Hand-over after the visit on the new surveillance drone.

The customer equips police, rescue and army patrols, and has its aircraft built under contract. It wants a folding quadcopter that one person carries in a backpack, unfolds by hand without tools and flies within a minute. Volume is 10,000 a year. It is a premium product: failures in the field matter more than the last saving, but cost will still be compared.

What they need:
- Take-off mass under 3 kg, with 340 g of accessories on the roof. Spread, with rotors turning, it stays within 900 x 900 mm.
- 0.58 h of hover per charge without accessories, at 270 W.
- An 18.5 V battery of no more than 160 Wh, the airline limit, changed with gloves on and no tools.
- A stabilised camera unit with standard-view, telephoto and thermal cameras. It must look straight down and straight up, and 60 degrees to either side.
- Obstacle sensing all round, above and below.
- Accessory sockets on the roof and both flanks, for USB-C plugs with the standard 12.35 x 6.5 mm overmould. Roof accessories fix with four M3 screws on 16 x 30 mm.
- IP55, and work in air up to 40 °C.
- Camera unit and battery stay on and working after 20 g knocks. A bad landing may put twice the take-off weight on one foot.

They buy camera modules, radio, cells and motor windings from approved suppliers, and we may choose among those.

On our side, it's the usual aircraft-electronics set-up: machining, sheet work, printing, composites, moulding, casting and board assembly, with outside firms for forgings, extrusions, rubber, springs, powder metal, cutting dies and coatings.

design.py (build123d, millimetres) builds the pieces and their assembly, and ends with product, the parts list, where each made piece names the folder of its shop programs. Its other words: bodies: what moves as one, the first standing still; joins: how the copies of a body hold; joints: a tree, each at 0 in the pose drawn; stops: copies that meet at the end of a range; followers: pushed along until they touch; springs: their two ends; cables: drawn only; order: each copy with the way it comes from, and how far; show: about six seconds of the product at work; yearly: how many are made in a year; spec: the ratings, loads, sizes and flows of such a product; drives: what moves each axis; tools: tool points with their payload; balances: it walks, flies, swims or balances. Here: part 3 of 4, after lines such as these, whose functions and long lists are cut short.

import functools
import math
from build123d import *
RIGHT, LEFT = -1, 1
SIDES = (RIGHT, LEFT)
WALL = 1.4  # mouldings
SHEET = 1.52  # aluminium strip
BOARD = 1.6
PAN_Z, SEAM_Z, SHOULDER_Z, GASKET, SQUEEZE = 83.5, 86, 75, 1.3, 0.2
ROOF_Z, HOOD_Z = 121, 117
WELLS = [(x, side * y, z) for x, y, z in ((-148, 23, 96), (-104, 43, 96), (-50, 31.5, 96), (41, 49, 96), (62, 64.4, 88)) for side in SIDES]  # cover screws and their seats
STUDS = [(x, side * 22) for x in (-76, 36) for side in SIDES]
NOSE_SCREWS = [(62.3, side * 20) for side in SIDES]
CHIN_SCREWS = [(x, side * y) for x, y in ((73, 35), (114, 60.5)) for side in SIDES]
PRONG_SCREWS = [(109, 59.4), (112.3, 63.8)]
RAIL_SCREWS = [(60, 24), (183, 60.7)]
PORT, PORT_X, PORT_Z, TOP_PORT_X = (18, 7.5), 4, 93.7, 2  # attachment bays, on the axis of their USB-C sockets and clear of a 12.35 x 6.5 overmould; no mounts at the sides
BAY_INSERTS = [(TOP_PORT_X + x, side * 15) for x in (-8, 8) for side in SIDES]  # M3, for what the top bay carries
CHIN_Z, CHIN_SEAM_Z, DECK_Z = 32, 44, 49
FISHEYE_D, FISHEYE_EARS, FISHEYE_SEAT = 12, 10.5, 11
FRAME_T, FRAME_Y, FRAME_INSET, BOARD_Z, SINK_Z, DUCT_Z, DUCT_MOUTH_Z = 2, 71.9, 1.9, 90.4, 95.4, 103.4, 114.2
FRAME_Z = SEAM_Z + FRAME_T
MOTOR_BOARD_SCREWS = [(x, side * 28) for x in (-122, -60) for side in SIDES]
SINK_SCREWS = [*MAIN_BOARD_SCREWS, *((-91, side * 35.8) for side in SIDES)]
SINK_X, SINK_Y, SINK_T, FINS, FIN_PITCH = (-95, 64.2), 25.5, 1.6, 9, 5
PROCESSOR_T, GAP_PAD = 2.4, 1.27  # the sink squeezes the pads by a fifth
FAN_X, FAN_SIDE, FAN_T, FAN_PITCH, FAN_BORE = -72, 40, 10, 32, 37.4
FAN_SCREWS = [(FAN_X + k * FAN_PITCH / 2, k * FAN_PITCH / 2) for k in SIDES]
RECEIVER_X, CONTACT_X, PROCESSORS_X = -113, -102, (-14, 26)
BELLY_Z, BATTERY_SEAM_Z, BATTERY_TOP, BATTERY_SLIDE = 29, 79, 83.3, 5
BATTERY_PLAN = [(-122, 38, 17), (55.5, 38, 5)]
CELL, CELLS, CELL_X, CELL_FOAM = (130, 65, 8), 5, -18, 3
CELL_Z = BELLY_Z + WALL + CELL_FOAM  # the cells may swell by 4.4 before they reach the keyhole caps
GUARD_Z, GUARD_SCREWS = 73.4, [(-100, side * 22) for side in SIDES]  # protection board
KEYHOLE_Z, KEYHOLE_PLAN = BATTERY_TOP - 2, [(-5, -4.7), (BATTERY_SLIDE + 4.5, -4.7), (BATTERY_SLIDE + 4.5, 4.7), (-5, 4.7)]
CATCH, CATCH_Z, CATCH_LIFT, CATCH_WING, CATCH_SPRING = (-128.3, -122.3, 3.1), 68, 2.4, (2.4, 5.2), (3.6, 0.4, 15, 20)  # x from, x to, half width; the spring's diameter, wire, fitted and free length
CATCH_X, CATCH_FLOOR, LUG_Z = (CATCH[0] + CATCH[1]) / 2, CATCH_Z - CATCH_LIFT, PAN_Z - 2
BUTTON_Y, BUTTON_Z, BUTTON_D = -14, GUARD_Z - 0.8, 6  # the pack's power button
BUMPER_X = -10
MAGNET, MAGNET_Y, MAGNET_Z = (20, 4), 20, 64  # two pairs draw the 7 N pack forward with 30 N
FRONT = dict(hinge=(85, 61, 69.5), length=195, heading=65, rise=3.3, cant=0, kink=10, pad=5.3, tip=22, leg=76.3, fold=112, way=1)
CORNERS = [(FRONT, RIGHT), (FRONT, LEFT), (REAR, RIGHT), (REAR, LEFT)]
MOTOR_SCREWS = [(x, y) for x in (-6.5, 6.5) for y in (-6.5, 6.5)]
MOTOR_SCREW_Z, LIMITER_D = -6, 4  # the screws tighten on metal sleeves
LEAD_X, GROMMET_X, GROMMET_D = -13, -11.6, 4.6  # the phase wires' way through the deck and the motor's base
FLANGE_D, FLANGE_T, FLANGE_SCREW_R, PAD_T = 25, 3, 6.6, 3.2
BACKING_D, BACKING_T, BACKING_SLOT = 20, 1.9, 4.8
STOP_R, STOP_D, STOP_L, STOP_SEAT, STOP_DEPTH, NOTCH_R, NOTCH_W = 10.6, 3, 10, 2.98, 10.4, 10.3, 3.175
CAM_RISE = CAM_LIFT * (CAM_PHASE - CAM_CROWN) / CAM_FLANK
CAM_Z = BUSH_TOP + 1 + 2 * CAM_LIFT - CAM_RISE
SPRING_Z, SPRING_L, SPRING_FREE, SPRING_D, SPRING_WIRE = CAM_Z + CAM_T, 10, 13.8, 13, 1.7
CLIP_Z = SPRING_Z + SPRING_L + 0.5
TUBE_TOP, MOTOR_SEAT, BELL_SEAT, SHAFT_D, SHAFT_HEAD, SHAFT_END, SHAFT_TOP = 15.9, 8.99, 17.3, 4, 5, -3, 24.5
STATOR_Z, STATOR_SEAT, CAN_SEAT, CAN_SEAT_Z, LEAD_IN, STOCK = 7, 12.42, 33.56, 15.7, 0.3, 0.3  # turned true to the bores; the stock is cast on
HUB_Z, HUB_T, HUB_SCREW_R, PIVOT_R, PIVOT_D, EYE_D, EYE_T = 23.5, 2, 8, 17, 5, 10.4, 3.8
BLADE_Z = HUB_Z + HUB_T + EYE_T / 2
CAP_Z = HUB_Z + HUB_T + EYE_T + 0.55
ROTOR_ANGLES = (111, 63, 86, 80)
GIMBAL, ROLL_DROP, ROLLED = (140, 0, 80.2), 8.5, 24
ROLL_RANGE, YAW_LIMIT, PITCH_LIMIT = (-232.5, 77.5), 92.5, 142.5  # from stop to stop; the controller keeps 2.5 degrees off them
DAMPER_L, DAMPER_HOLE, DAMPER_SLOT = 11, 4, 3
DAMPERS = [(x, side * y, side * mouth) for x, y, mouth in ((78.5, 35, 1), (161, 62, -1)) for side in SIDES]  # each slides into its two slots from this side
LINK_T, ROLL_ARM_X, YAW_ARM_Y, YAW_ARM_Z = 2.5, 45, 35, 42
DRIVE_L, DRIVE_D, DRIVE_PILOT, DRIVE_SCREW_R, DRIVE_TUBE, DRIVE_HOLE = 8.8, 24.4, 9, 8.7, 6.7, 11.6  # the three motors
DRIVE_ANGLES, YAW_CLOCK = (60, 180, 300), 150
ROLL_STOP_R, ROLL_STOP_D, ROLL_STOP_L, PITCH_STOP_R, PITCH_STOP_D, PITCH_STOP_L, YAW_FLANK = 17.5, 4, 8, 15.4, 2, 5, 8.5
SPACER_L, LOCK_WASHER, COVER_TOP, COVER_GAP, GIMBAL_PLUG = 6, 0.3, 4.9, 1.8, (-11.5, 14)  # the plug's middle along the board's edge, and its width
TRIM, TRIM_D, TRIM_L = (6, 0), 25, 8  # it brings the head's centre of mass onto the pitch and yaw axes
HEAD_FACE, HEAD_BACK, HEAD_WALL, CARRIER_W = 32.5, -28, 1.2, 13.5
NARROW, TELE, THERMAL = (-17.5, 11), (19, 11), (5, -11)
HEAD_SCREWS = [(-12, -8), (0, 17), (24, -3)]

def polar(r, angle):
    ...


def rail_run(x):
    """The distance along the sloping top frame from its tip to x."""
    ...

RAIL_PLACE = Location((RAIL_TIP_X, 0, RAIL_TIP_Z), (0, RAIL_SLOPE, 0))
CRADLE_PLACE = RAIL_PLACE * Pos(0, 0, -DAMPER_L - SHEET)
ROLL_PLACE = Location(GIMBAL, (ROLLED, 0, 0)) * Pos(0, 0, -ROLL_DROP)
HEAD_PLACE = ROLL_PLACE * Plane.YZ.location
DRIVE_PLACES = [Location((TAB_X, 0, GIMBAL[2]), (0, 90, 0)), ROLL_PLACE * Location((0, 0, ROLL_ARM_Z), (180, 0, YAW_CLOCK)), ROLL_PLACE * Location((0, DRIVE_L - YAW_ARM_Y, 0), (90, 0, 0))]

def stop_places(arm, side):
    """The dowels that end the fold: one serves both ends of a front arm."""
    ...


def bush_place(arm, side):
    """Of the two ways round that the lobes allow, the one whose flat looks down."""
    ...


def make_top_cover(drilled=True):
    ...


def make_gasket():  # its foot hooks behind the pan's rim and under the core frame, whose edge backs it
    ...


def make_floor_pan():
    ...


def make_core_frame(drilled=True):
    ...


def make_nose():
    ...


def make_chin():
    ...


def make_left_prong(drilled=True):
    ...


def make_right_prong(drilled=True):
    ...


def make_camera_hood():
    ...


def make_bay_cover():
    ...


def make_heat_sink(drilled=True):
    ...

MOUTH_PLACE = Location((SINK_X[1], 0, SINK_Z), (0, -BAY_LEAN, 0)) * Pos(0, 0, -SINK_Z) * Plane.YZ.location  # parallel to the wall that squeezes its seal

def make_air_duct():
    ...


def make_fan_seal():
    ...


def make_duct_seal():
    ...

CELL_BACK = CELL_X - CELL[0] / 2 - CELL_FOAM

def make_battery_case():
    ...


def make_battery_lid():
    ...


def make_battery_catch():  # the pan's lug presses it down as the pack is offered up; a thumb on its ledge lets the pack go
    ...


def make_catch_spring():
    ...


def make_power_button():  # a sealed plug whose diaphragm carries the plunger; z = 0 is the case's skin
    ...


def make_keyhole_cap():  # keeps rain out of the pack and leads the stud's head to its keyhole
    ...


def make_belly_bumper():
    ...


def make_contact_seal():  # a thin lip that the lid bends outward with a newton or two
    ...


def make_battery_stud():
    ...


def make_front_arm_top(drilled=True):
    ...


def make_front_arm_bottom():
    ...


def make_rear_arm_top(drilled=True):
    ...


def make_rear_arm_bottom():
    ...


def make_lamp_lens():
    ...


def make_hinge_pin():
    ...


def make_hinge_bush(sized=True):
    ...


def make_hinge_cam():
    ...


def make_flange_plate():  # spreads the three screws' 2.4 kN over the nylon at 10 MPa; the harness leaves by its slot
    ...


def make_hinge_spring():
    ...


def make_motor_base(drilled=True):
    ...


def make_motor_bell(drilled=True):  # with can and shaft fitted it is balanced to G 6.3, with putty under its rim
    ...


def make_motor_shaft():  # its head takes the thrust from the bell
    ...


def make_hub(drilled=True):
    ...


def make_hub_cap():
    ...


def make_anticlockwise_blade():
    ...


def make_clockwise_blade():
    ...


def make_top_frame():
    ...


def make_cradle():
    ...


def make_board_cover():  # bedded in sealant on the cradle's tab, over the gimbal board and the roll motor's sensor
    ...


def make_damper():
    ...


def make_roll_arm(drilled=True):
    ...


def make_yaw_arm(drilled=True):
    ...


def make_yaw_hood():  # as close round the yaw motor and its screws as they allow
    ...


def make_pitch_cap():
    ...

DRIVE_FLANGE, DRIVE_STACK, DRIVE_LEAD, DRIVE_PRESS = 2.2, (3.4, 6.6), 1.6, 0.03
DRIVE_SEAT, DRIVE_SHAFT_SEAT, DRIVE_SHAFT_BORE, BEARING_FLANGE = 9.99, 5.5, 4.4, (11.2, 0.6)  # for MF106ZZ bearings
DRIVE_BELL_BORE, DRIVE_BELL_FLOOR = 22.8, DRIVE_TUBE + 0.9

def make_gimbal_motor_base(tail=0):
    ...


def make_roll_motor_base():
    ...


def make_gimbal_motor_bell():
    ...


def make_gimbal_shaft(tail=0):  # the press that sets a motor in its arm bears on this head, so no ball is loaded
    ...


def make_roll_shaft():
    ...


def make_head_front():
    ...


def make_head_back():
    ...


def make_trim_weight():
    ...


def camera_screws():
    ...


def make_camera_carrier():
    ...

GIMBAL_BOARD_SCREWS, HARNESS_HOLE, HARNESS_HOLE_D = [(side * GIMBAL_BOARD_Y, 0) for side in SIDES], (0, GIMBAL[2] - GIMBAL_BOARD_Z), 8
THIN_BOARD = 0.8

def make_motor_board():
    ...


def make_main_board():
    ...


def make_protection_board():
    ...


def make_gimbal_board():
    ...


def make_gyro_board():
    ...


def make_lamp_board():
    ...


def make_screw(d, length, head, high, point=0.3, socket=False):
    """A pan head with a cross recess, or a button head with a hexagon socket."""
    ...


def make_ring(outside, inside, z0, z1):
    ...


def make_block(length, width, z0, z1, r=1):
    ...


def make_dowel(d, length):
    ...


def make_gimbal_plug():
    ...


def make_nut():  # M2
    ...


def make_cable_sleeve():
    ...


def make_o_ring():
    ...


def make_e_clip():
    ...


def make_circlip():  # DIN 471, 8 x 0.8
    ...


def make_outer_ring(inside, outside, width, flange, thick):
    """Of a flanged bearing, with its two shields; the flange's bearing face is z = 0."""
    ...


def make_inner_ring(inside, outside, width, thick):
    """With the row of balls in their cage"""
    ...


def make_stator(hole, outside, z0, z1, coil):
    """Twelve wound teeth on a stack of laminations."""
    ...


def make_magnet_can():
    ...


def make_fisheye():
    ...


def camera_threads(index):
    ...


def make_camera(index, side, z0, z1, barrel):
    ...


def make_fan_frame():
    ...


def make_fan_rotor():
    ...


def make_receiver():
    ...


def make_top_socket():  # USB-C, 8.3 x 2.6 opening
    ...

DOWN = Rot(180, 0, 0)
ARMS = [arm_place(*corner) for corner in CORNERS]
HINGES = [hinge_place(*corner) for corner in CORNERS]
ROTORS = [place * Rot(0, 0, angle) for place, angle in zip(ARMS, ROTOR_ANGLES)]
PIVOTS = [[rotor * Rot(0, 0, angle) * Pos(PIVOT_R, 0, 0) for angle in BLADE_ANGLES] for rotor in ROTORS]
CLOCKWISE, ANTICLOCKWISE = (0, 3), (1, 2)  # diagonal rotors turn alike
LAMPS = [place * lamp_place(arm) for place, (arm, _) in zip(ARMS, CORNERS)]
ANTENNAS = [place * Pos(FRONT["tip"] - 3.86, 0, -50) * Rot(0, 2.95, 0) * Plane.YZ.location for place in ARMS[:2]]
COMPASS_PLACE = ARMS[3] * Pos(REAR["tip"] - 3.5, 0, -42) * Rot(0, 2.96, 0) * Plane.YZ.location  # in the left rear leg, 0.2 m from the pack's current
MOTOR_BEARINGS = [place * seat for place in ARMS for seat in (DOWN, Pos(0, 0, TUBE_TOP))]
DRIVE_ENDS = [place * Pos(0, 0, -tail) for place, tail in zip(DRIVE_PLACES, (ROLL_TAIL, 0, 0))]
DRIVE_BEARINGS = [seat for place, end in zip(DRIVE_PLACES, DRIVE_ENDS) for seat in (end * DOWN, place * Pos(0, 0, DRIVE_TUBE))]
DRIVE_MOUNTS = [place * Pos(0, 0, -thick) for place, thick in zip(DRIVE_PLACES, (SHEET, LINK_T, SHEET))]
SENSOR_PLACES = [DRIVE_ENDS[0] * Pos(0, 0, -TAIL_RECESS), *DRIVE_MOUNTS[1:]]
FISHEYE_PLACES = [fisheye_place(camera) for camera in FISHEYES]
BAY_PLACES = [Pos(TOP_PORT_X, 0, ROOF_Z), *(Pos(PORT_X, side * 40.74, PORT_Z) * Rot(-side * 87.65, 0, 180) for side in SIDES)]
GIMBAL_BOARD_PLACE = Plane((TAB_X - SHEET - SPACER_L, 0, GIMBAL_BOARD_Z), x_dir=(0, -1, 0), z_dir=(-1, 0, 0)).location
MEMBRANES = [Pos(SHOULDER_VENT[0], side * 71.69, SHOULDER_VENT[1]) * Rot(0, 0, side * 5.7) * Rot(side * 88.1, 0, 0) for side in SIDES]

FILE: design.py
BUTTON_PLACE = Location((BATTERY_PLAN[0][0] + 0.11, BUTTON_Y, BUTTON_Z), (0, -91, 0))
FAN_PLACE = Pos(FAN_X, 0, DUCT_Z + FAN_T) * DOWN  # it draws air in at the nose, as flight does, and blows it out of the roof
MAGNETS = [Pos(x, side * MAGNET_Y, MAGNET_Z) * Rot(0, lean, 0) for x, lean in ((53.78, -89), (58.88, 90.8)) for side in SIDES]

DAMPER_PLACES = [RAIL_PLACE * Pos(rail_run(x), y, -DAMPER_L / 2) for x, y, _ in DAMPERS]
THERMAL_BACK, GYRO_PAD = -8, 1.3
GYRO_PLACE = HEAD_PLACE * Pos(THERMAL[0], THERMAL[1] + 1.5, THERMAL_BACK) * DOWN

if __name__ == "__main__":
    tapping, long_tapping, fan_screw = make_screw(2.2, 6.5, 4.2, 1.8, 0.9), make_screw(2.2, 9.5, 4.2, 1.8, 0.9), make_screw(4.2, 9.5, 8, 3.4, 1.68)
    m16x4, m16x5, m2x12 = make_screw(1.6, 4, 3.2, 1.3, 0.2), make_screw(1.6, 5, 3.2, 1.3, 0.2), make_screw(2, 12, 4, 1.6, 0.25)
    m25x6, m25x8, m25x10, m25x12 = (make_screw(2.5, length, 4.7, 1.4, socket=True) for length in (6, 8, 10, 12))
    m3x8, nut, insert, lock_washer = make_screw(3, 8, 5.7, 1.65, 0.35, True), make_nut(), make_ring(4, 3, -4, 0), make_ring(3.6, 1.7, 0, LOCK_WASHER)
    front_top, front_bottom, rear_top, rear_bottom = make_front_arm_top(), make_front_arm_bottom(), make_rear_arm_top(), make_rear_arm_bottom()
    lens, lamp_board, antenna = make_lamp_lens(), make_lamp_board(), make_block(10, 36, -0.8, 0)
    pin, bush, cam, spring, shim, circlip, dowel = make_hinge_pin(), make_hinge_bush(), make_hinge_cam(), make_hinge_spring(), make_ring(14, 8, 0, 0.5), make_circlip(), make_dowel(STOP_D, STOP_L)
    base, bell, shaft, stator, can, e_clip = make_motor_base(), make_motor_bell(), make_motor_shaft(), make_stator(12.45, 30, STATOR_Z, 15, 1.6), make_magnet_can(), make_e_clip()
    outer, inner, preload = make_outer_ring(4, 9, 4, 10.3, 1), make_inner_ring(4, 9, 4, 1), make_ring(5.6, 4.1, TUBE_TOP + 1, BELL_SEAT)
    hub, cap, wave, clockwise, anticlockwise = make_hub(), make_hub_cap(), make_ring(10, 5.3, 0, 0.5), make_clockwise_blade(), make_anticlockwise_blade()
    drive_base, drive_bell, drive_shaft, drive_stator = make_gimbal_motor_base(), make_gimbal_motor_bell(), make_gimbal_shaft(), make_stator(11.65, 20, *DRIVE_STACK, 0.6)
    drive_outer, drive_inner, drive_magnet = make_outer_ring(6, 10, 3, *BEARING_FLANGE), make_inner_ring(6, 10, 3, BEARING_FLANGE[1]), make_ring(DRIVE_BELL_BORE - 0.05, 20.4, 3, DRIVE_BELL_FLOOR)
    drive_shim, encoder_magnet, sensor = make_ring(7.2, 6.1, DRIVE_TUBE + BEARING_FLANGE[1], DRIVE_BELL_FLOOR), make_ring(9.6, 7.05, -1.3, -0.7), make_ring(13.6, 5, -0.6, 0)
    fisheye, o_ring, bay_cover, damper, stud = make_fisheye(), make_o_ring(), make_bay_cover(), make_damper(), make_battery_stud()
    cell, magnet, spacer, mount = make_block(*CELL[:2], 0, CELL[2], 3), make_ring(MAGNET[0], 0, 0, MAGNET[1]), make_ring(4, 2.2, -SPACER_L, 0), make_ring(6, 0, 0, 2)
    processor, pad, window = make_block(23, 23, 0, PROCESSOR_T, 0.5), make_block(22, 22, PROCESSOR_T, PROCESSOR_T + GAP_PAD, 0.5), make_ring(16, 0, HEAD_FACE - 2.6, HEAD_FACE - 1.6)
    grommet = make_ring(GROMMET_D, 3.9, 0, 3)
    membrane, lead_sleeve, keyhole_cap = make_block(17, 4.2, 0, 0.3), make_ring(DRIVE_LEAD + 0.1, 1.1, -LINK_T - 0.3, DRIVE_FLANGE), make_keyhole_cap()
    backing, limiter, front_pad, back_pad = make_flange_plate(), make_ring(LIMITER_D, 2.7, MOTOR_SCREW_Z, 0), make_block(25, 36, 0, CELL_FOAM), make_block(9, 34, 0, CELL_FOAM)
    sleeve, here = make_cable_sleeve(), Location((0, 0, 0))
    assembly = Compound(children=[
        here * make_core_frame(),  # Core frame-1
        here * make_floor_pan(),  # Floor pan-1
        here * make_top_cover(),  # Top cover-1
        here * make_gasket(),  # Gasket-1
        here * make_nose(),  # Nose-1
        here * make_chin(),  # Chin-1
        here * make_right_prong(),  # Right prong-1
        here * make_left_prong(),  # Left prong-1
        here * make_camera_hood(),  # Camera hood-1
        *[place * bay_cover for place in BAY_PLACES],  # Bay cover
        *[Pos(*at, ROOF_Z) * insert for at in BAY_INSERTS],  # Bay insert
        *[place * membrane for place in MEMBRANES],  # Vent membrane
        *[Pos(*at) * DOWN * long_tapping for at in WELLS[:-2]],  # Cover screw
        *[Pos(*at) * DOWN * tapping for at in WELLS[-2:]],  # Shoulder screw
        *[Pos(*at, FRAME_Z) * long_tapping for at in NOSE_SCREWS],  # Nose screw
        *[Pos(*at, CHIN_SEAM_Z - 3 - WALL) * DOWN * tapping for at in CHIN_SCREWS],  # Chin screw
        *[Pos(x, side * y, FRAME_Z) * tapping for side in SIDES for x, y in PRONG_SCREWS],  # Prong screw
        *[place * fisheye for place in FISHEYE_PLACES],  # Fisheye camera
        *[place * Pos(0, 0, -WALL - 0.4) * o_ring for place in FISHEYE_PLACES],  # Fisheye seal
        *[place * Pos(side * FISHEYE_EARS, 0, -FISHEYE_SEAT - 1.2) * DOWN * tapping for place in FISHEYE_PLACES for side in SIDES],  # Fisheye screw
        Pos(0, 0, BOARD_Z) * make_motor_board(),  # Motor board-1
        Pos(CONTACT_X, 0, 0) * make_block(14, 26, BATTERY_TOP, BOARD_Z),  # Contact block-1
        here * make_contact_seal(),  # Contact seal-1
        *[Pos(*at, BOARD_Z + BOARD) * m25x6 for at in MOTOR_BOARD_SCREWS],  # Board screw
        Pos(0, 0, BOARD_Z) * make_main_board(),  # Main board-1
        *[Pos(x, 0, BOARD_Z + BOARD) * processor for x in PROCESSORS_X],  # Processor
        *[Pos(x, 0, BOARD_Z + BOARD) * pad for x in PROCESSORS_X],  # Thermal pad
        here * make_heat_sink(),  # Heat sink-1
        here * make_air_duct(),  # Air duct-1
        *[Pos(*at, SINK_Z + SINK_T + 1.2) * m25x12 for at in SINK_SCREWS],  # Sink screw
        FAN_PLACE * make_fan_frame(),  # Fan frame-1
        FAN_PLACE * make_fan_rotor(),  # Fan rotor-1
        Pos(FAN_X, 0, DUCT_Z + FAN_T) * make_fan_seal(),  # Fan seal-1
        MOUTH_PLACE * make_duct_seal(),  # Duct seal-1
        *[Pos(*at, DUCT_Z - 1.2) * DOWN * fan_screw for at in FAN_SCREWS],  # Fan screw
        *[Pos(RECEIVER_X + k * 10, side * 10, DUCT_Z) * mount for k in SIDES for side in SIDES],  # Receiver mount
        Pos(RECEIVER_X, 0, DUCT_Z + 2) * make_receiver(),  # Satellite receiver-1
        Pos(TOP_PORT_X, 0, DUCT_Z) * make_top_socket(),  # Top bay socket-1
        Pos(75, 0, CHIN_Z + WALL) * make_block(28, 26, 0, 5),  # Radio-1
        *[Pos(*at, PAN_Z + 1.2) * stud for at in STUDS],  # Battery stud
        here * make_battery_case(),  # Battery case-1
        here * make_battery_lid(),  # Battery lid-1
        *[Pos(*at, KEYHOLE_Z) * keyhole_cap for at in STUDS],  # Keyhole cap
        *[Pos(CELL_X, 0, CELL_Z + k * CELL[2]) * cell for k in range(CELLS)],  # Cell
        Pos(CELL_X + CELL[0] / 2, 0, MAGNET_Z - 1) * Plane.YZ.location * make_block(60, 24, 0, 0.25),  # Cell insulator-1
        Pos(-12, 0, CELL_Z) * make_block(112, 50, -CELL_FOAM, 0),  # Cell bed-1
        Pos(CELL_X, 0, CELL_Z + CELLS * CELL[2]) * make_block(110, 30, 0, 9.5),  # Cell cushion-1
        *[Pos(CELL_X + CELL[0] / 2 + 0.25, side * MAGNET_Y, MAGNET_Z - 9) * Plane.YZ.location * front_pad for side in SIDES],  # Front cell pad
        *[Pos(CELL_BACK, side * 27.6, 51.5) * Plane.YZ.location * back_pad for side in SIDES],  # Back cell pad
        here * make_battery_catch(),  # Battery catch-1
        Pos(CATCH_X, 0, CATCH_FLOOR) * make_catch_spring(),  # Catch spring-1
        BUTTON_PLACE * make_power_button(),  # Power button-1
        Pos(0, 0, GUARD_Z) * make_protection_board(),  # Protection board-1
        Pos(CONTACT_X, 0, 0) * make_block(14, 26, GUARD_Z + BOARD, BATTERY_TOP),  # Contact plate-1
        *[Pos(*at, GUARD_Z) * DOWN * tapping for at in GUARD_SCREWS],  # Battery screw
        *[place * magnet for place in MAGNETS],  # Battery magnet
        Pos(BUMPER_X, 0, BELLY_Z) * make_belly_bumper(),  # Belly bumper-1
        *[place * front_top for place in ARMS[:2]],  # Front arm top
        *[place * front_bottom for place in ARMS[:2]],  # Front arm bottom
        *[place * rear_top for place in ARMS[2:]],  # Rear arm top
        *[place * rear_bottom for place in ARMS[2:]],  # Rear arm bottom
        *[place * lens for place in LAMPS],  # Lamp lens
        *[place * Pos(0, 0, -2.4 - THIN_BOARD) * lamp_board for place in LAMPS],  # Lamp board
        *[place * antenna for place in ANTENNAS],  # Antenna
        COMPASS_PLACE * make_block(10, 10, -1.6, 0),  # Compass-1
        *[place * pin for place in HINGES],  # Hinge pin
        *[place * sleeve for place in HINGES],  # Cable sleeve
        *[place * Pos(0, 0, -PAD_T - BACKING_T) * backing for place in HINGES],  # Flange plate
        *[place * Pos(*polar(FLANGE_SCREW_R, a), -PAD_T - BACKING_T) * DOWN * m25x8 for place in HINGES for a in DRIVE_ANGLES],  # Flange screw
        *[bush_place(*corner) * bush for corner in CORNERS],  # Hinge bush
        *[place * Pos(0, 0, CAM_Z) * DOWN * cam for place in HINGES],  # Hinge cam
        *[place * Pos(0, 0, SPRING_Z) * spring for place in HINGES],  # Hinge spring
        *[place * Pos(0, 0, CLIP_Z - 0.5) * shim for place in HINGES],  # Spring washer
        *[place * Pos(0, 0, CLIP_Z) * circlip for place in HINGES],  # Hinge circlip
        *[place * Pos(0, 0, STOP_DEPTH - STOP_L) * dowel for corner in CORNERS for place in stop_places(*corner)],  # Stop dowel
        *[place * base for place in ARMS],  # Motor base
        *[place * Pos(GROMMET_X, 0, 0) * grommet for place in ARMS],  # Motor grommet
        *[place * Pos(*at) * limiter for place in ARMS for at in MOTOR_SCREWS],  # Screw sleeve
        *[place * Pos(*at, MOTOR_SCREW_Z) * DOWN * m25x10 for place in ARMS for at in MOTOR_SCREWS],  # Motor screw
        *[place * stator for place in ARMS],  # Motor stator
        *[place * outer for place in MOTOR_BEARINGS],  # Motor bearing outer ring
        *[place * inner for place in MOTOR_BEARINGS],  # Motor bearing inner ring
        *[place * can for place in ROTORS],  # Motor rotor
        *[place * bell for place in ROTORS],  # Motor bell
        *[place * shaft for place in ROTORS],  # Motor shaft
        *[place * preload for place in ROTORS],  # Bearing spring
        *[place * Pos(0, 0, -1.6) * e_clip for place in ROTORS],  # Shaft clip
        *[place * hub for place in ROTORS],  # Hub
        *[place * Pos(*polar(HUB_SCREW_R, a), HUB_Z + HUB_T) * m25x8 for place in ROTORS for a in DRIVE_ANGLES],  # Hub screw
        *[place * Pos(0, 0, BLADE_Z) * clockwise for k in CLOCKWISE for place in PIVOTS[k]],  # Clockwise blade
        *[place * Pos(0, 0, BLADE_Z) * anticlockwise for k in ANTICLOCKWISE for place in PIVOTS[k]],  # Anticlockwise blade
        *[place * Pos(0, 0, CAP_Z - 0.52) * wave for places in PIVOTS for place in places],  # Blade washer
        *[place * Pos(0, 0, CAP_Z) * cap for place in ROTORS],  # Hub cap
        *[place * Pos(0, 0, CAP_Z + SHEET) * m3x8 for places in PIVOTS for place in places],  # Blade screw
        RAIL_PLACE * make_top_frame(),  # Top frame-1
        *[RAIL_PLACE * Pos(rail_run(x), side * y, SHEET) * tapping for x, y in RAIL_SCREWS for side in SIDES],  # Top frame screw
        *[place * damper for place in DAMPER_PLACES],  # Damper
        CRADLE_PLACE * make_cradle(),  # Cradle-1
        GIMBAL_BOARD_PLACE * make_gimbal_board(),  # Gimbal board-1
        *[GIMBAL_BOARD_PLACE * Pos(*at) * spacer for at in GIMBAL_BOARD_SCREWS],  # Board spacer
        *[GIMBAL_BOARD_PLACE * Pos(*at, BOARD) * m2x12 for at in GIMBAL_BOARD_SCREWS],  # Gimbal board screw
        GIMBAL_BOARD_PLACE * Pos(*GIMBAL_BOARD_SCREWS[0], -SPACER_L - SHEET) * DOWN * nut,  # Gimbal board nut-1
        GIMBAL_BOARD_PLACE * Pos(*GIMBAL_BOARD_SCREWS[1], -SPACER_L - SHEET) * DOWN * make_ring(ROLL_STOP_D, 2, 0, ROLL_STOP_L),  # Roll stop-1
        GIMBAL_BOARD_PLACE * make_board_cover(),  # Board cover-1
        GIMBAL_BOARD_PLACE * make_gimbal_plug(),  # Gimbal plug-1
        ROLL_PLACE * make_roll_arm(),  # Roll arm-1
        ROLL_PLACE * make_yaw_hood(),  # Yaw hood-1
        ROLL_PLACE * Rot(0, 0, 90) * make_yaw_arm(),  # Yaw arm-1
        ROLL_PLACE * Plane((0, -YAW_ARM_Y - LINK_T, 0), x_dir=(0, 0, 1), z_dir=(0, -1, 0)).location * make_pitch_cap(),  # Pitch cap-1
        ROLL_PLACE * Location((0, -YAW_ARM_Y - LINK_T, PITCH_STOP_R), (-90, 0, 0)) * make_dowel(PITCH_STOP_D, PITCH_STOP_L),  # Pitch stop-1
        DRIVE_PLACES[0] * make_roll_motor_base(),  # Roll motor base-1
        DRIVE_PLACES[0] * make_roll_shaft(),  # Roll shaft-1
        *[place * drive_base for place in DRIVE_PLACES[1:]],  # Gimbal motor base
        *[place * drive_stator for place in DRIVE_PLACES],  # Gimbal stator
        *[place * drive_outer for place in DRIVE_BEARINGS],  # Gimbal bearing outer ring
        *[place * drive_inner for place in DRIVE_BEARINGS],  # Gimbal bearing inner ring
        *[place * drive_shaft for place in DRIVE_PLACES[1:]],  # Gimbal shaft
        *[place * drive_shim for place in DRIVE_PLACES],  # Gimbal shim
        *[place * drive_bell for place in DRIVE_PLACES],  # Gimbal motor bell
        *[place * drive_magnet for place in DRIVE_PLACES],  # Gimbal rotor
        *[place * encoder_magnet for place in DRIVE_ENDS],  # Encoder magnet
        *[place * sensor for place in SENSOR_PLACES],  # Angle sensor
        *[place * Pos(DRIVE_SCREW_R, 0, 0) * lead_sleeve for place in DRIVE_PLACES],  # Lead sleeve
        *[place * Pos(*polar(DRIVE_SCREW_R, a)) * DOWN * lock_washer for place in DRIVE_MOUNTS for a in DRIVE_ANGLES],  # Lock washer
        *[DRIVE_MOUNTS[k] * Pos(*polar(DRIVE_SCREW_R, a), -LOCK_WASHER) * DOWN * m16x4 for k in (0, 2) for a in DRIVE_ANGLES],  # Gimbal motor screw
        *[DRIVE_MOUNTS[1] * Pos(*polar(DRIVE_SCREW_R, a), -LOCK_WASHER) * DOWN * m16x5 for a in DRIVE_ANGLES],  # Yaw motor screw
        HEAD_PLACE * make_head_front(),  # Head front-1
        HEAD_PLACE * make_head_back(),  # Head back-1
        HEAD_PLACE * Pos(*TRIM, HEAD_BACK + HEAD_WALL) * make_trim_weight(),  # Trim weight-1
        HEAD_PLACE * make_camera_carrier(),  # Camera carrier-1
        *[HEAD_PLACE * Pos(*at, CARRIER_W - WALL) * DOWN * long_tapping for at in HEAD_SCREWS],  # Head screw
        HEAD_PLACE * Pos(*NARROW) * make_camera(0, 13, CARRIER_W + SHEET, 22, 12),  # Narrow camera-1
        HEAD_PLACE * Pos(*TELE) * make_camera(1, 14, THERMAL_BACK, CARRIER_W, 8.6),  # Telephoto camera-1
        HEAD_PLACE * Pos(*THERMAL) * make_camera(2, 20, THERMAL_BACK, CARRIER_W, 14.6),  # Thermal camera-1
        *[HEAD_PLACE * (Pos(*at, CARRIER_W) * DOWN if k < 2 else Pos(*at, CARRIER_W + SHEET)) * m16x4 for k, at in enumerate(camera_screws())],  # Camera screw
        HEAD_PLACE * Pos(*NARROW) * window,  # Narrow window-1
        HEAD_PLACE * Pos(*TELE) * make_ring(9, 0, HEAD_FACE - 2.6, HEAD_FACE - 1.6),  # Telephoto window-1
        HEAD_PLACE * Pos(*THERMAL) * window,  # Thermal window-1
        GYRO_PLACE * make_block(18, 14, 0, GYRO_PAD),  # Gyro pad-1
        GYRO_PLACE * Pos(0, 0, GYRO_PAD) * make_gyro_board(),  # Gyro board-1
    ])


# The product

GREY, DARK, BLACK = "#69757b plastic", "#2b2e31 plastic", "#17181a plastic"
NYLON, ALLOY = "PA6-GF30", "aluminium A380"
CORNER_NAMES = ("front right", "front left", "rear right", "rear left")
AXES = ("roll", "yaw", "pitch")


def made(name, material, finish):
    return name, {"folder": name.lower().replace(" ", "_"), "material": material, "finish": finish}


def bought(name, sold_as, material=None, finish=None, grams=None, **more):
    given = {"material": material, "finish": finish, "grams": grams}
    return name, {"bought": sold_as, **{key: value for key, value in given.items() if value}, **more}


def some(name, count, group=0):
    """The copies of a piece, count to each group."""
    return [f"{name}-{group * count + k + 1}" for k in range(count)]


def each(number, *names):
    return [f"{name}-{number + 1}" for name in names]


def point(place, *at):
    return [round(v, 3) for v in (place * Pos(*at)).position]


def way(place, *along):
    return [round(v, 6) for v in (place * Pos(*(along or (0, 0, 1)))).position - place.position]


def put(copies, direction=None, travel=20):
    copies = [copies] if isinstance(copies, str) else list(copies)
    return {"put": copies, "from": list(direction), "travel": travel} if direction else {"put": copies}


def group(name, *steps):
    return {"group": name, "steps": list(steps)}


def arm_halves(k):
    end = "Front" if k < 2 else "Rear"
    return f"{end} arm top-{k % 2 + 1}", f"{end} arm bottom-{k % 2 + 1}"


def blades(k):
    return some("Clockwise blade", 3, CLOCKWISE.index(k)) if k in CLOCKWISE else some("Anticlockwise blade", 3, ANTICLOCKWISE.index(k))


def stop_dowels(k):
    return some("Stop dowel", 1, k) if k < 2 else some("Stop dowel", 2, k - 1)


def drive_screws(k):
    return some("Yaw motor screw", 3) if k == 1 else some("Gimbal motor screw", 3, k // 2)


DRIVE_BASES, DRIVE_SHAFTS = ["Roll motor base-1", *some("Gimbal motor base", 2)], ["Roll shaft-1", *some("Gimbal shaft", 2)]


def drive_fixed(k):
    return [DRIVE_BASES[k], *each(k, "Gimbal stator", "Angle sensor", "Lead sleeve"), *some("Gimbal bearing outer ring", 2, k), *some("Lock washer", 3, k), *drive_screws(k)]


def drive_turning(k):
    return [DRIVE_SHAFTS[k], *each(k, "Gimbal motor bell", "Gimbal rotor", "Gimbal shim", "Encoder magnet"), *some("Gimbal bearing inner ring", 2, k)]


TAPPING, LONG_TAPPING = "TAPPING 2.2x6.5", "TAPPING 2.2x9.5"
MOTOR, GIMBAL_MOTOR = "frameless outer-rotor motor 3008, 420 KV, 18.5 V, 13 A peak", "frameless gimbal motor 2004, 12 V, 30 ohm, 0.02 N m rated, 0.04 N m peak"
MOTOR_BEARING, GIMBAL_BEARING, FAN = "flanged ball bearing F684ZZ 4 x 9 x 4", "flanged ball bearing MF106ZZ 6 x 10 x 3", "waterproof high-speed axial fan 40 x 40 x 10 with potted brushless motor, IP68, 12 V 3 W, 12000 rpm, 22 m3/h, 140 Pa"
pieces = dict([
    *(made(name, NYLON, GREY) for name in ("Top cover", "Floor pan", "Nose", "Chin", "Right prong", "Left prong", "Front arm top", "Front arm bottom", "Rear arm top", "Rear arm bottom")),
    *(made(name, "PC-ABS", GREY) for name in ("Head front", "Head back", "Yaw hood", "Pitch cap")),
    *(made(name, "PC-ABS V0", GREY) for name in ("Battery case", "Battery lid", "Keyhole cap")),
    *(made(name, "PC-ABS", DARK) for name in ("Camera hood", "Air duct", "Board cover")),
    *(made(name, NYLON, BLACK) for name in ("Clockwise blade", "Anticlockwise blade")),
    *(made(name, ALLOY, "aluminium") for name in ("Core frame", "Heat sink")),
    *(made(name, ALLOY, "black paint") for name in ("Motor base", "Motor bell", "Hub")),
    *(made(name, ALLOY, "#69757b paint") for name in ("Roll arm", "Yaw arm")),
    *(made(name, "aluminium 5052-H32", "black anodised") for name in ("Top frame", "Cradle", "Hub cap", "Camera carrier", "Flange plate")),
    *(made(name, "aluminium 6061-T6", "grey anodised") for name in ("Roll motor base", "Gimbal motor base", "Gimbal motor bell")),
    made("Motor shaft", "stainless steel 304", "stainless steel"), *(made(name, "stainless steel 303", "stainless steel") for name in ("Roll shaft", "Gimbal shaft")), made("Trim weight", "brass C360", "brass"),
    *(made(name, "foam", "black rubber") for name in ("Fan seal", "Duct seal")),
    made("Hinge bush", "sintered bronze", "bronze"), made("Hinge cam", "sintered stainless steel", "stainless steel"),
    made("Battery catch", "acetal (POM)", DARK), made("Catch spring", "stainless steel 304", "stainless steel"),
    *(made(name, "silicone", "black rubber") for name in ("Gasket", "Contact seal", "Damper", "Power button")),
    *(made(name, "FR4", "green") for name in ("Motor board", "Main board", "Protection board", "Gyro board")), made("Gimbal board", "FR4", "black"), made("Lamp board", "FR4", "white"),
    made("Hinge pin", "aluminium 7075-T6", "black anodised"), made("Hinge spring", "spring steel", "zinc steel"), made("Battery stud", "stainless steel 304", "stainless steel"),
    made("Bay cover", "TPE", DARK), made("Belly bumper", "rubber EPDM", "black rubber"), made("Lamp lens", "PC", "clear"),
    *(bought(name, TAPPING) for name in ("Shoulder screw", "Chin screw", "Prong screw", "Fisheye screw", "Battery screw", "Top frame screw")),
    *(bought(name, LONG_TAPPING) for name in ("Cover screw", "Nose screw", "Head screw")),
    bought("Fan screw", "TAPPING 4.2x9.5"), bought("Flange screw", "ISO7380 M2.5x8"), bought("Board screw", "ISO7380 M2.5x6"), bought("Hub screw", "ISO7380 M2.5x8"),
    bought("Motor screw", "ISO7380 M2.5x10"), bought("Sink screw", "ISO7380 M2.5x12"), bought("Blade screw", "ISO7380 M3x8", finish="blackened steel"), bought("Gimbal board screw", "ISO7045 M2x12"),
    bought("Gimbal motor screw", "ISO7045 M1.6x4"), bought("Yaw motor screw", "ISO7045 M1.6x5"), bought("Camera screw", "ISO7045 M1.6x4"),
    bought("Blade washer", "wave spring 5.3 x 10 x 0.15, free height 1.1, 8 N at 0.5", "stainless spring steel 301", "stainless steel", 0.07), bought("Shaft clip", "DIN6799 3.2"), bought("Stop dowel", "hardened dowel pin 3 m6 x 10, steel, ISO 8734", "hardened steel", "steel", 0.55), bought("Fisheye seal", "ORING 12x1"), bought("Battery magnet", "MAGNET 20x4"),
    bought("Spring washer", "shim ring 8 x 14 x 0.5, steel, DIN 988", "steel", "steel", 0.4),
    bought("Hinge circlip", "shaft circlip DIN 471 8 x 0.8, groove 7.6 x 0.9", "spring steel", "blackened spring steel", 0.24, flexible=True),
    bought("Cable sleeve", "PTFE tube 5.1 x 4.5, cut to 32 and flared", "PTFE", "white plastic", 0.25),
    bought("Lead sleeve", "silicone grommet sleeve 1.7 x 1.1, cut to 5", "silicone", "black rubber", 0.01), bought("Motor grommet", "silicone grommet sleeve 4.6 x 3.9, cut to 3", "silicone", "black rubber", 0.02),
    bought("Bearing spring", "wave spring for bearings 4.1 x 5.6 x 0.1, free height 0.9, 6 N at 0.4", "stainless spring steel 301", "stainless steel", 0.01),
    bought("Gimbal shim", "wave spring for bearings 6.1 x 7.2 x 0.08, free height 0.7, 4 N at 0.3", "stainless spring steel 301", "stainless steel", 0.01),
    bought("Lock washer", "serrated lock washer M1.6, DIN 6798 A, 1.7 x 3.6 x 0.3", "stainless spring steel 301", "stainless steel", 0.02),
    bought("Gimbal board nut", "ISO4032 M2"), bought("Bay insert", "INSERT M3x4"),
    bought("Vent membrane", "self-adhesive waterproof vent membrane 17 x 4.2 x 0.3", "PTFE felt", "black rubber", 0.02),
    bought("Screw sleeve", "compression limiter 2.7 x 4 x 6", "aluminium", "aluminium", 0.11),
    bought("Cell bed", "self-adhesive foam tape 50 x 3, cut to 112", "foam", "black rubber", 2.5), bought("Cell cushion", "self-adhesive soft foam tape 30 x 9.5, cut to 110", "foam", "black rubber", 2),
    bought("Front cell pad", "self-adhesive foam tape 25 x 3, cut to 36", "foam", "black rubber", 0.4), bought("Back cell pad", "self-adhesive foam tape 9 x 3, cut to 34", "foam", "black rubber", 0.14),
    bought("Board spacer", "spacer sleeve 2.2 x 4 x 6", "aluminium", "aluminium", 0.14), bought("Pitch stop", "ISO2338 2x5"),
    bought("Roll stop", "round spacer 4 x 8, tapped M2", "stainless steel", "stainless steel", 0.6, threads=[{"male": False, "d": 2, "pitch": 0.4, "from": [0, 0, 0], "to": [0, 0, ROLL_STOP_L]}]),
    bought("Gimbal plug", "keyed 30-way micro-coaxial plug in a sealing boot", "silicone", "black rubber", 0.6),
    bought("Motor stator", MOTOR, "copper on silicon steel", "copper", 38), bought("Motor rotor", MOTOR, "neodymium magnets in a steel can", "black paint", 16),
    bought("Motor bearing outer ring", MOTOR_BEARING, "stainless steel", "stainless steel", 0.8), bought("Motor bearing inner ring", MOTOR_BEARING, "stainless steel", "stainless steel", 0.3),
    bought("Gimbal stator", GIMBAL_MOTOR, "copper on silicon steel", "copper", 5), bought("Gimbal rotor", GIMBAL_MOTOR, "neodymium ring on a steel flux ring", "steel", 3.2),
    bought("Gimbal bearing outer ring", GIMBAL_BEARING, "stainless steel", "stainless steel", 0.45), bought("Gimbal bearing inner ring", GIMBAL_BEARING, "stainless steel", "stainless steel", 0.3),
    bought("Encoder magnet", "diametric ring magnet 9.6 x 7.05 x 0.6", "neodymium", "nickel", 0.15), bought("Angle sensor", "potted Hall angle encoder module 13.6 mm, 3.3 V", "FR4", "green", 0.2),
    bought("Fisheye camera", "fisheye camera module, 200 degrees, 32 MP, 1/2.8 inch", "glass and aluminium", "#0c1512 plastic", 6),
    bought("Narrow camera", "camera module 64 MP, 46 mm equivalent", "glass and plastic", BLACK, 9, threads=camera_threads(0)),
    bought("Telephoto camera", "camera module 48 MP, 190 mm equivalent", "glass and plastic", BLACK, 16, threads=camera_threads(1)),
    bought("Thermal camera", "uncooled thermal camera core 640 x 512 with lens", "aluminium and germanium", BLACK, 34, threads=camera_threads(2)),
    bought("Narrow window", "coated glass window 16 x 1", "glass", "#1c2026 glass", 0.5), bought("Telephoto window", "coated glass window 9 x 1", "glass", "#1c2026 glass", 0.16),
    bought("Thermal window", "germanium window 16 x 1", "germanium", "#17161c plastic", 1.1),
    bought("Cell", "lithium pouch cell 8065130, 3.7 V, 8.4 Ah, 8 C", "lithium polymer", "aluminium", 121),
    bought("Cell insulator", "self-adhesive fish paper 60 x 24 x 0.25", "vulcanised fibre", "#3d6b5a plastic", 0.4),
    bought("Contact block", "sprung battery contact block, 6 poles, 50 A", "gold-plated copper alloy in PBT", BLACK, 6), bought("Contact plate", "battery contact plate, 6 poles, 50 A", "gold-plated copper alloy in PBT", BLACK, 6),
    bought("Processor", "processor system-in-package 23 x 23 with memory, flash and core regulators, 3.3 V, 12 W", "silicon under a nickel-plated lid", "nickel", 5), bought("Thermal pad", "soft thermal gap pad 22 x 22 x 1.27, 6 W/m K", "silicone", "#6fb1d8 rubber", 1.9),
    bought("Fan frame", FAN, "glass-filled PBT", BLACK, 10), bought("Fan rotor", FAN, "glass-filled PBT", DARK, 6.8),
    bought("Satellite receiver", "GNSS receiver module with 25 mm patch antenna, 3.3 V", "ceramic on FR4", "#d9cfa8 plastic", 14), bought("Compass", "potted three-axis compass module 10 x 10, I2C, 3.3 V", "FR4", "green", 0.3), bought("Receiver mount", "self-adhesive rubber mount 6 x 2", "rubber", "black rubber", 0.07),
    bought("Radio", "shielded radio module 1.6 to 2.5 GHz, 5 V", "tinplate on FR4", "steel", 12), bought("Antenna", "printed dipole antenna 36 x 10", "FR4", "green", 0.6),

    bought("Gyro pad", "double-sided foam tape 18 x 14 x 1.3", "acrylic foam", "grey rubber", 0.2), bought("Top bay socket", "upright USB-C socket module", "stainless steel in PBT", BLACK, 2),
])

bodies = {"frame": ["Core frame-1"], "fan": ["Fan rotor-1"],
          "battery": [*each(0, "Battery case", "Battery lid", "Protection board", "Contact plate", "Belly bumper", "Cell insulator", "Cell bed", "Cell cushion", "Power button", "Catch spring"),
                      *some("Front cell pad", 2), *some("Back cell pad", 2), *some("Keyhole cap", 4), *some("Cell", CELLS), *some("Battery screw", 2), *some("Battery magnet", 2)],
          "catch": ["Battery catch-1"],
          "roll arm": ["Roll arm-1", "Yaw hood-1", *drive_turning(0), *drive_fixed(1)],
          "yaw arm": ["Yaw arm-1", "Pitch cap-1", "Pitch stop-1", *drive_turning(1), *drive_turning(2)],
          "head": [*each(0, "Head front", "Head back", "Trim weight", "Camera carrier", "Gyro pad", "Gyro board", "Narrow camera", "Telephoto camera", "Thermal camera", "Narrow window", "Telephoto window", "Thermal window"),
                   *some("Head screw", 3), *some("Camera screw", 6), *drive_fixed(2)]}
joints = [
    {"name": "roll", "type": "hinge", "on": "frame", "moves": "roll arm", "at": GIMBAL, "axis": [1, 0, 0], "range": [end - ROLLED for end in ROLL_RANGE]},
    {"name": "yaw", "type": "hinge", "on": "roll arm", "moves": "yaw arm", "at": point(ROLL_PLACE, 0, 0, 0), "axis": way(ROLL_PLACE), "range": [-YAW_LIMIT, YAW_LIMIT]},
    # Past 100 degrees of pitch the head's corner can reach the roll arm, so there the controller holds yaw within 10 degrees
    {"name": "pitch", "type": "hinge", "on": "yaw arm", "moves": "head", "at": point(ROLL_PLACE, 0, 0, 0), "axis": way(ROLL_PLACE, 0, 1, 0), "range": [-PITCH_LIMIT, PITCH_LIMIT]},
    {"name": "fan", "type": "hinge", "on": "frame", "moves": "fan", "at": [FAN_X, 0, DUCT_Z], "axis": way(FAN_PLACE)},
    # The magnets draw the pack home and the catch keeps it there; at the slide's far end it comes off downward
    {"name": "battery", "type": "slide", "on": "frame", "moves": "battery", "at": [0, 0, BATTERY_TOP], "axis": [-1, 0, 0], "range": [0, BATTERY_SLIDE], "after": {"catch": CATCH_LIFT}, "holds_by": ["Battery catch-1", "Floor pan-1"]},
    {"name": "catch", "type": "slide", "on": "battery", "moves": "catch", "at": [CATCH_X, 0, CATCH_Z], "axis": [0, 0, -1], "range": [0, CATCH_LIFT]},
]
drives = [{"joint": name, "by": each(k, "Gimbal stator", "Gimbal rotor"), "rated": 0.02, "peak": 0.04, "speed": 300} for k, name in enumerate(AXES)]
drives.append({"joint": "fan", "by": ["Fan frame-1", "Fan rotor-1"], "rated": 0.001, "peak": 0.002, "speed": 72000})
# Each "weld" is an ultrasonic seam, so a pack or an arm is changed whole. The screws of motors, hubs, blades and hinge
# flanges, and the battery studs, go in with thread locker
joins = [
    *([name, "Top cover-1", "snap"] for name in some("Bay cover", 3)), *([name, "Top cover-1", "press"] for name in some("Bay insert", 4)),  # the inserts are set hot
    *([name, "Floor pan-1", "glue"] for name in some("Vent membrane", 2)), ["Fan seal-1", "Fan frame-1", "glue"], ["Duct seal-1", "Air duct-1", "glue"],
    ["Camera hood-1", "Top cover-1", "glue"], ["Radio-1", "Chin-1", "glue"], ["Top bay socket-1", "Air duct-1", "glue"],
    ["Contact seal-1", "Floor pan-1", "press"], ["Contact block-1", "Motor board-1", "solder"], ["Contact plate-1", "Protection board-1", "solder"],
    *([f"Processor-{n}", "Main board-1", "solder"] for n in (1, 2)), *([f"Thermal pad-{n}", f"Processor-{n}", "glue"] for n in (1, 2)),
    *([mount, other, "glue"] for mount in some("Receiver mount", 4) for other in ("Air duct-1", "Satellite receiver-1")),
    *([cap_, "Battery lid-1", "glue"] for cap_ in some("Keyhole cap", 4)), ["Battery lid-1", "Battery case-1", "weld"], ["Belly bumper-1", "Battery case-1", "glue"], ["Power button-1", "Battery case-1", "snap"],
    ["Cell bed-1", "Battery case-1", "glue"], ["Cell-1", "Cell bed-1", "glue"], *([f"Cell-{n + 1}", f"Cell-{n}", "glue"] for n in range(1, CELLS)), ["Cell cushion-1", f"Cell-{CELLS}", "glue"], ["Cell insulator-1", "Cell-4", "glue"],
    *([pad_, "Cell insulator-1", "glue"] for pad_ in some("Front cell pad", 2)), *([pad_, "Battery case-1", "glue"] for pad_ in some("Back cell pad", 2)),
    ["Air duct-1", "Heat sink-1", "glue"], ["Fan frame-1", "Air duct-1", "glue"], *([prong_, "Nose-1", "glue"] for prong_ in each(0, "Right prong", "Left prong")),
    ["Board cover-1", "Cradle-1", "glue"], ["Head back-1", "Head front-1", "glue"], ["Chin-1", "Nose-1", "glue"],  # these two lines with silane sealant
    ["Compass-1", "Rear arm bottom-2", "glue"], ["Trim weight-1", "Head back-1", "glue"], ["Pitch stop-1", "Yaw arm-1", "press"], ["Gimbal plug-1", "Board cover-1", "press"],
    *([f"Battery magnet-{n}", "Battery case-1" if n < 3 else "Nose-1", "glue"] for n in (1, 2, 3, 4)),
    ["Yaw hood-1", "Roll arm-1", "glue"], ["Pitch cap-1", "Yaw arm-1", "glue"], ["Gyro pad-1", "Thermal camera-1", "glue"], ["Gyro board-1", "Gyro pad-1", "glue"],
    *([f"{name} window-1", "Head front-1", "glue"] for name in ("Narrow", "Telephoto", "Thermal")),
    *([f"Antenna-{n}", f"Front arm bottom-{n}", "glue"] for n in (1, 2)),
]
stops = [{"joint": "battery", "at": at, "between": [piece, "Battery stud-1"]} for at, piece in ((0, "Battery lid-1"), (BATTERY_SLIDE, "Keyhole cap-1"))]
stops += [{"joint": "catch", "at": at, "between": ["Battery catch-1", piece]} for at, piece in ((0, "Battery lid-1"), (CATCH_LIFT, "Battery case-1"))]
stops += [*({"joint": "roll", "at": end - ROLLED, "between": ["Roll arm-1", "Roll stop-1"]} for end in ROLL_RANGE), *({"joint": "yaw", "at": side * YAW_LIMIT, "between": ["Yaw arm-1", "Yaw hood-1"]} for side in SIDES),
          *({"joint": "pitch", "at": side * PITCH_LIMIT, "between": [half, "Pitch stop-1"]} for side, half in zip(SIDES, ("Head front-1", "Head back-1")))]
springs = [{"copy": "Catch spring-1", "from": ["battery", [CATCH_X, 0, CATCH_FLOOR]], "to": ["catch", [CATCH_X, 0, CATCH_FLOOR + CATCH_SPRING[2]]]}]
followers, order = [], []
UP, UNDER = (0, 0, 1), (0, 0, -1)

for k, (link, sensor_seat) in enumerate((("Roll arm-1", DRIVE_BASES[0]), ("Yaw arm-1", "Roll arm-1"), ("Yaw arm-1", "Camera carrier-1"))):
    n, out, back, base_, shaft_ = k + 1, way(DRIVE_PLACES[k]), way(DRIVE_PLACES[k], *UNDER), DRIVE_BASES[k], DRIVE_SHAFTS[k]
    outers, inners = some("Gimbal bearing outer ring", 2, k), some("Gimbal bearing inner ring", 2, k)
    joins += [[f"Gimbal stator-{n}", base_, "glue"], [f"Gimbal rotor-{n}", f"Gimbal motor bell-{n}", "glue"], [f"Encoder magnet-{n}", shaft_, "glue"], [f"Angle sensor-{n}", sensor_seat, "glue"], [f"Lead sleeve-{n}", base_, "press"],
              [shaft_, f"Gimbal motor bell-{n}", "press"], [f"Gimbal motor bell-{n}", link, "press"], *([ring_, base_, "press"] for ring_ in outers)]
    order += [group(f"{AXES[k]} bell", put(f"Gimbal motor bell-{n}"), put(f"Gimbal rotor-{n}", back)),
              group(f"{AXES[k]} motor", put(base_), put(f"Gimbal stator-{n}", out), put(f"Lead sleeve-{n}", back), put([outers[0], inners[0]], back), put([outers[1], inners[1]], out),
                    put(shaft_, back), put(f"Encoder magnet-{n}", back), put(f"Gimbal shim-{n}", out), put(f"@{AXES[k]} bell", out))]

BLADE_SWING, BLADE_PACKED = (116, 111), 110  # until a blade meets the cap, and the hub
STOWED_ROTORS = [side * (60 if arm is FRONT else 195) * RIGHT - angle for (arm, side), angle in zip(CORNERS, ROTOR_ANGLES)]
packed = {}
for k, corner in enumerate(CORNER_NAMES):
    packed |= {f"{corner} rotor": STOWED_ROTORS[k], f"{corner} blade 2": -BLADE_PACKED, f"{corner} blade 3": BLADE_PACKED}

for k, ((arm, side), corner) in enumerate(zip(CORNERS, CORNER_NAMES)):
    n, (top, bottom), up, down, along_pin, against_pin = k + 1, arm_halves(k), way(ARMS[k]), way(ARMS[k], *UNDER), way(HINGES[k]), way(HINGES[k], *UNDER)
    outers, inners = some("Motor bearing outer ring", 2, k), some("Motor bearing inner ring", 2, k)
    in_leg = {f"Antenna-{n}": ANTENNAS[k]} if arm is FRONT else {"Compass-1": COMPASS_PLACE} if side == LEFT else {}
    bodies[f"{corner} arm"] = [top, bottom, *each(k, "Lamp lens", "Lamp board", "Hinge pin", "Flange plate", "Cable sleeve", "Hinge spring", "Spring washer", "Hinge circlip", "Motor base", "Motor grommet", "Motor stator"),
                               *in_leg, *outers, *some("Flange screw", 3, k), *some("Screw sleeve", 4, k), *some("Motor screw", 4, k)]
    bodies[f"{corner} cam"] = each(k, "Hinge cam")
    bodies[f"{corner} rotor"] = [*each(k, "Motor bell", "Motor rotor", "Motor shaft", "Bearing spring", "Shaft clip", "Hub", "Hub cap"), *inners, *some("Hub screw", 3, k), *some("Blade washer", 3, k), *some("Blade screw", 3, k)]
    first = {name: value for name, value in packed.items() if name.startswith((corner, CORNER_NAMES[k % 2]))} | ({} if arm is FRONT else {f"{CORNER_NAMES[k - 2]} fold": FRONT["fold"]})
    joints += [{"name": f"{corner} fold", "type": "hinge", "on": "frame", "moves": f"{corner} arm", "at": point(HINGES[k], 0, 0, 6), "axis": along_pin if side * arm["way"] > 0 else against_pin,
                "range": [0, arm["fold"]], "after": first, "lifted": True, "holds_by": each(k, "Hinge cam", "Hinge bush")},
               {"name": f"{corner} cam", "type": "slide", "on": f"{corner} arm", "moves": f"{corner} cam", "at": point(HINGES[k], 0, 0, CAM_Z), "axis": along_pin, "range": [-0.1, round(CAM_RISE + 0.1, 2)]},
               {"name": f"{corner} rotor", "type": "hinge", "on": f"{corner} arm", "moves": f"{corner} rotor", "at": point(ARMS[k], 0, 0, 8), "axis": up}]
    for j, blade in enumerate(blades(k)):
        bodies[f"{corner} blade {j + 1}"] = [blade]
        joints.append({"name": f"{corner} blade {j + 1}", "type": "hinge", "on": f"{corner} rotor", "moves": f"{corner} blade {j + 1}", "at": point(PIVOTS[k][j], 0, 0, BLADE_Z), "axis": up,
                       "range": [-BLADE_SWING[k in ANTICLOCKWISE], BLADE_SWING[k in CLOCKWISE]], "holds_by": [some("Blade washer", 3, k)[j], blade]})
    drives.append({"joint": f"{corner} rotor", "by": each(k, "Motor stator", "Motor rotor"), "rated": 0.15, "peak": 0.3, "speed": 36000})
    stops += [{"joint": f"{corner} fold", "at": at, "between": [f"Hinge pin-{n}", dowel_]} for at, dowel_ in ((0, stop_dowels(k)[0]), (arm["fold"], stop_dowels(k)[-1]))]
    followers.append({"joint": f"{corner} cam", "between": each(k, "Hinge cam", "Hinge bush"), "toward": -1})
    springs.append({"copy": f"Hinge spring-{n}", "from": [f"{corner} cam", point(HINGES[k], 0, 0, SPRING_Z)], "to": [f"{corner} arm", point(HINGES[k], 0, 0, SPRING_Z + SPRING_L)]})
    joins += [[top, bottom, "weld"], *([sleeve_, top, "press"] for sleeve_ in some("Screw sleeve", 4, k)), [f"Lamp lens-{n}", bottom, "glue"], [f"Lamp board-{n}", f"Lamp lens-{n}", "glue"], [f"Cable sleeve-{n}", f"Hinge pin-{n}", "press"], [f"Hinge bush-{n}", "Core frame-1", "press"], [f"Hinge circlip-{n}", f"Hinge pin-{n}", "snap"], *([dowel_, "Core frame-1", "press"] for dowel_ in stop_dowels(k)),
              [f"Motor grommet-{n}", f"Motor base-{n}", "press"], [f"Motor stator-{n}", f"Motor base-{n}", "glue"], [f"Motor rotor-{n}", f"Motor bell-{n}", "glue"], [f"Motor shaft-{n}", f"Motor bell-{n}", "press"], *([ring_, f"Motor base-{n}", "press"] for ring_ in outers)]
    order += [group(f"{corner} bell", put(f"Motor bell-{n}"), put(f"Motor rotor-{n}", down), put(f"Motor shaft-{n}", up, 30), put(f"Bearing spring-{n}", down, 25)),
              group(f"{corner} motor", put(f"Motor base-{n}"), put(f"Motor grommet-{n}", up), put(f"Motor stator-{n}", up), put([outers[0], inners[0]], down), put([outers[1], inners[1]], up), put(f"@{corner} bell", up, 30), put(f"Shaft clip-{n}", way(ROTORS[k], -1, 0, 0), 25)),
              group(f"{corner} lamp", put(f"Lamp lens-{n}"), put(f"Lamp board-{n}", way(LAMPS[k], *UNDER))),
              group(f"{corner} top", put(top), put(f"Hinge pin-{n}", along_pin), put(f"Cable sleeve-{n}", along_pin, 35), put(f"Flange plate-{n}", against_pin), put(some("Flange screw", 3, k), against_pin)),
              group(f"{corner} arm", put(bottom), *(put(name, way(place, 0, 1, 0), 70) for name, place in in_leg.items()), put(f"@{corner} lamp", way(LAMPS[k], 0, 1, 0)), put(f"@{corner} top", up),
                    put(some("Screw sleeve", 4, k), up), put(f"@{corner} motor", up), put(some("Motor screw", 4, k), down, 85))]


def fisheye_steps(k):
    inward = way(FISHEYE_PLACES[k], *UNDER)
    return [put(f"Fisheye seal-{k + 1}", inward, 40), put(f"Fisheye camera-{k + 1}", inward, 40), put(some("Fisheye screw", 2, k), inward, 30)]


def mount_steps(k, travel):
    return [put(copies, way(DRIVE_PLACES[k], *UNDER), travel) for copies in (some("Lock washer", 3, k), drive_screws(k), f"Angle sensor-{k + 1}")]


forward, backward, into_head = way(HEAD_PLACE), way(HEAD_PLACE, *UNDER), way(DRIVE_PLACES[2], *UNDER)
order += [
    group("head shell", put("Head front-1"), put(each(0, "Narrow window", "Telephoto window", "Thermal window"), forward)),
    group("head back", put("Head back-1"), put("Trim weight-1", forward, 50)),
    # Each motor is pressed into its bare arm; the head is then built on the pitch motor
    group("yaw arm", put("Yaw arm-1"), put("Pitch stop-1", way(DRIVE_PLACES[2])), put("@yaw motor", way(ROLL_PLACE)), put("@pitch motor", into_head, 50), put("Camera carrier-1", into_head, 50), *mount_steps(2, 70),
          put("Narrow camera-1", forward), put(some("Camera screw", 2), backward, 35), put(each(0, "Telephoto camera", "Thermal camera"), backward, 50), put(some("Camera screw", 6)[2:], forward),
          put("Gyro pad-1", backward), put("Gyro board-1", backward), put("@head shell", forward, 45), put("@head back", backward, 45), put(some("Head screw", 3), backward, 50), put("Pitch cap-1", way(DRIVE_PLACES[2]))),
    group("roll arm", put("Roll arm-1"), put("@roll motor", (-1, 0, 0)), put("@yaw arm", way(ROLL_PLACE, *UNDER), 80), *mount_steps(1, 20), put("Yaw hood-1", way(ROLL_PLACE), 25)),
    group("gimbal", put("Cradle-1"), put("@roll arm", (1, 0, 0), 100), *mount_steps(0, 25), put(some("Board spacer", 2), (-1, 0, 0), 25), put("Gimbal board-1", (-1, 0, 0)),
          put(some("Gimbal board screw", 2), (-1, 0, 0)), {"put": ["Gimbal board nut-1", "Roll stop-1"], "path": [[3.5, 0, 0], [0, 0, -50]]}, put("Board cover-1", (-1, 0, 0), 25), put("Gimbal plug-1", (0, 1, 0), 50),
          *({"put": [name], "path": [[0, 12 * mouth, 0], [40 * v for v in way(RAIL_PLACE)]]} for name, mouth in (("Damper-2", 1), ("Top frame-1", -1))),
          *({"put": [f"Damper-{k + 1}"], "path": [[0, 12 * DAMPERS[k][2], 0], [40 * v for v in way(RAIL_PLACE)]]} for k in (0, 2, 3))),
    group("lid", put("Battery lid-1"), put(some("Keyhole cap", 4), UNDER), group("protection", put("Protection board-1"), put("Contact plate-1", UP)), put("@protection", UNDER), put(some("Battery screw", 2), UNDER)),
    group("cells", put("Cell-1"), *(put(cell_, UP) for cell_ in some("Cell", CELLS)[1:]), put("Cell cushion-1", UP), put("Cell insulator-1", (1, 0, 0)), put(some("Front cell pad", 2), (1, 0, 0))),
    group("battery", put("Battery case-1"), put("Power button-1", way(BUTTON_PLACE)), put(some("Battery magnet", 2), UP), put(["Cell bed-1", *some("Back cell pad", 2)], UP, 55), put("@cells", UP, 55),
          put("Catch spring-1", UP), put("Battery catch-1", UP), put("@lid", UP), put("Belly bumper-1", UNDER)),
    group("hood", put("Camera hood-1"), *fisheye_steps(0)),
    group("cover", put("Top cover-1"), put(some("Bay insert", 4), UP), *fisheye_steps(1), *fisheye_steps(2), put("@hood", UP, 25), *(put(f"Bay cover-{k + 1}", way(place)) for k, place in enumerate(BAY_PLACES))),
    group("pan", put("Floor pan-1"), put("Contact seal-1", UP), *(put(f"Vent membrane-{k + 1}", way(place), 30) for k, place in enumerate(MEMBRANES)), *fisheye_steps(5), put("Gasket-1", UP)),
    group("chin", put("Chin-1"), *fisheye_steps(3), *fisheye_steps(4), put("Radio-1", UP)),
    group("nose", put("Nose-1"), put(some("Battery magnet", 2, 1), UNDER, 35), put(each(0, "Right prong", "Left prong"), UP, 40)),
    group("motor board", put("Motor board-1"), put("Contact block-1", UNDER)),
    group("main board", put("Main board-1"), put(some("Processor", 2), UP), put(some("Thermal pad", 2), UP)),
    group("cooler", put("Air duct-1"), put(each(0, "Fan frame", "Fan rotor"), UP), put(some("Fan screw", 2), UNDER), put("Heat sink-1", UNDER), put("Fan seal-1", UP), put("Duct seal-1", (1, 0, 0)),
          put(some("Receiver mount", 4), UP), put("Satellite receiver-1", UP), put("Top bay socket-1", UP)),
]
aircraft = [
    put("Core frame-1"), *(put(f"Hinge bush-{k + 1}", way(HINGES[k]), 30) for k in range(4)), *(put(stop_dowels(k), way(HINGES[k], *UNDER)) for k in range(4)),
    put("@pan", UNDER, 35), put(some("Battery stud", 4), UNDER),
]
for k, corner in enumerate(CORNER_NAMES):
    aircraft += [put(f"@{corner} arm", way(HINGES[k], *UNDER), 45), *(put(name, way(HINGES[k]), 25) for name in each(k, "Hinge cam", "Hinge spring", "Spring washer", "Hinge circlip"))]
aircraft += [
    put("@nose", UNDER, 70), put([*some("Nose screw", 2), *some("Prong screw", 4)], UP, 30), put("@motor board", UP, 30), put(some("Board screw", 4), UP, 30), put("@main board", UP, 30),
    put("@chin", UNDER, 25), put(some("Chin screw", 4), UNDER), put("@cooler", UP, 30), put(some("Sink screw", 6), UP, 40), put("@cover", UP, 45), put([*some("Cover screw", 8), *some("Shoulder screw", 2)], UNDER, 80),
    put("@gimbal", UP, 90), put(some("Top frame screw", 4), way(RAIL_PLACE), 35),
]
for k in range(4):
    aircraft += [put(copies, way(ARMS[k]), 25) for copies in (f"Hub-{k + 1}", some("Hub screw", 3, k), blades(k), some("Blade washer", 3, k), f"Hub cap-{k + 1}", some("Blade screw", 3, k))]
# The aircraft is set down on its pack, which presses the catch in, and drawn back until that springs up
order += [group("aircraft", *aircraft), put("@battery"), {"put": ["@aircraft"], "path": [[BATTERY_SLIDE, 0, 0], [0, 0, 90]], "aside": {"Battery catch-1": [0, 0, -CATCH_LIFT]}}]
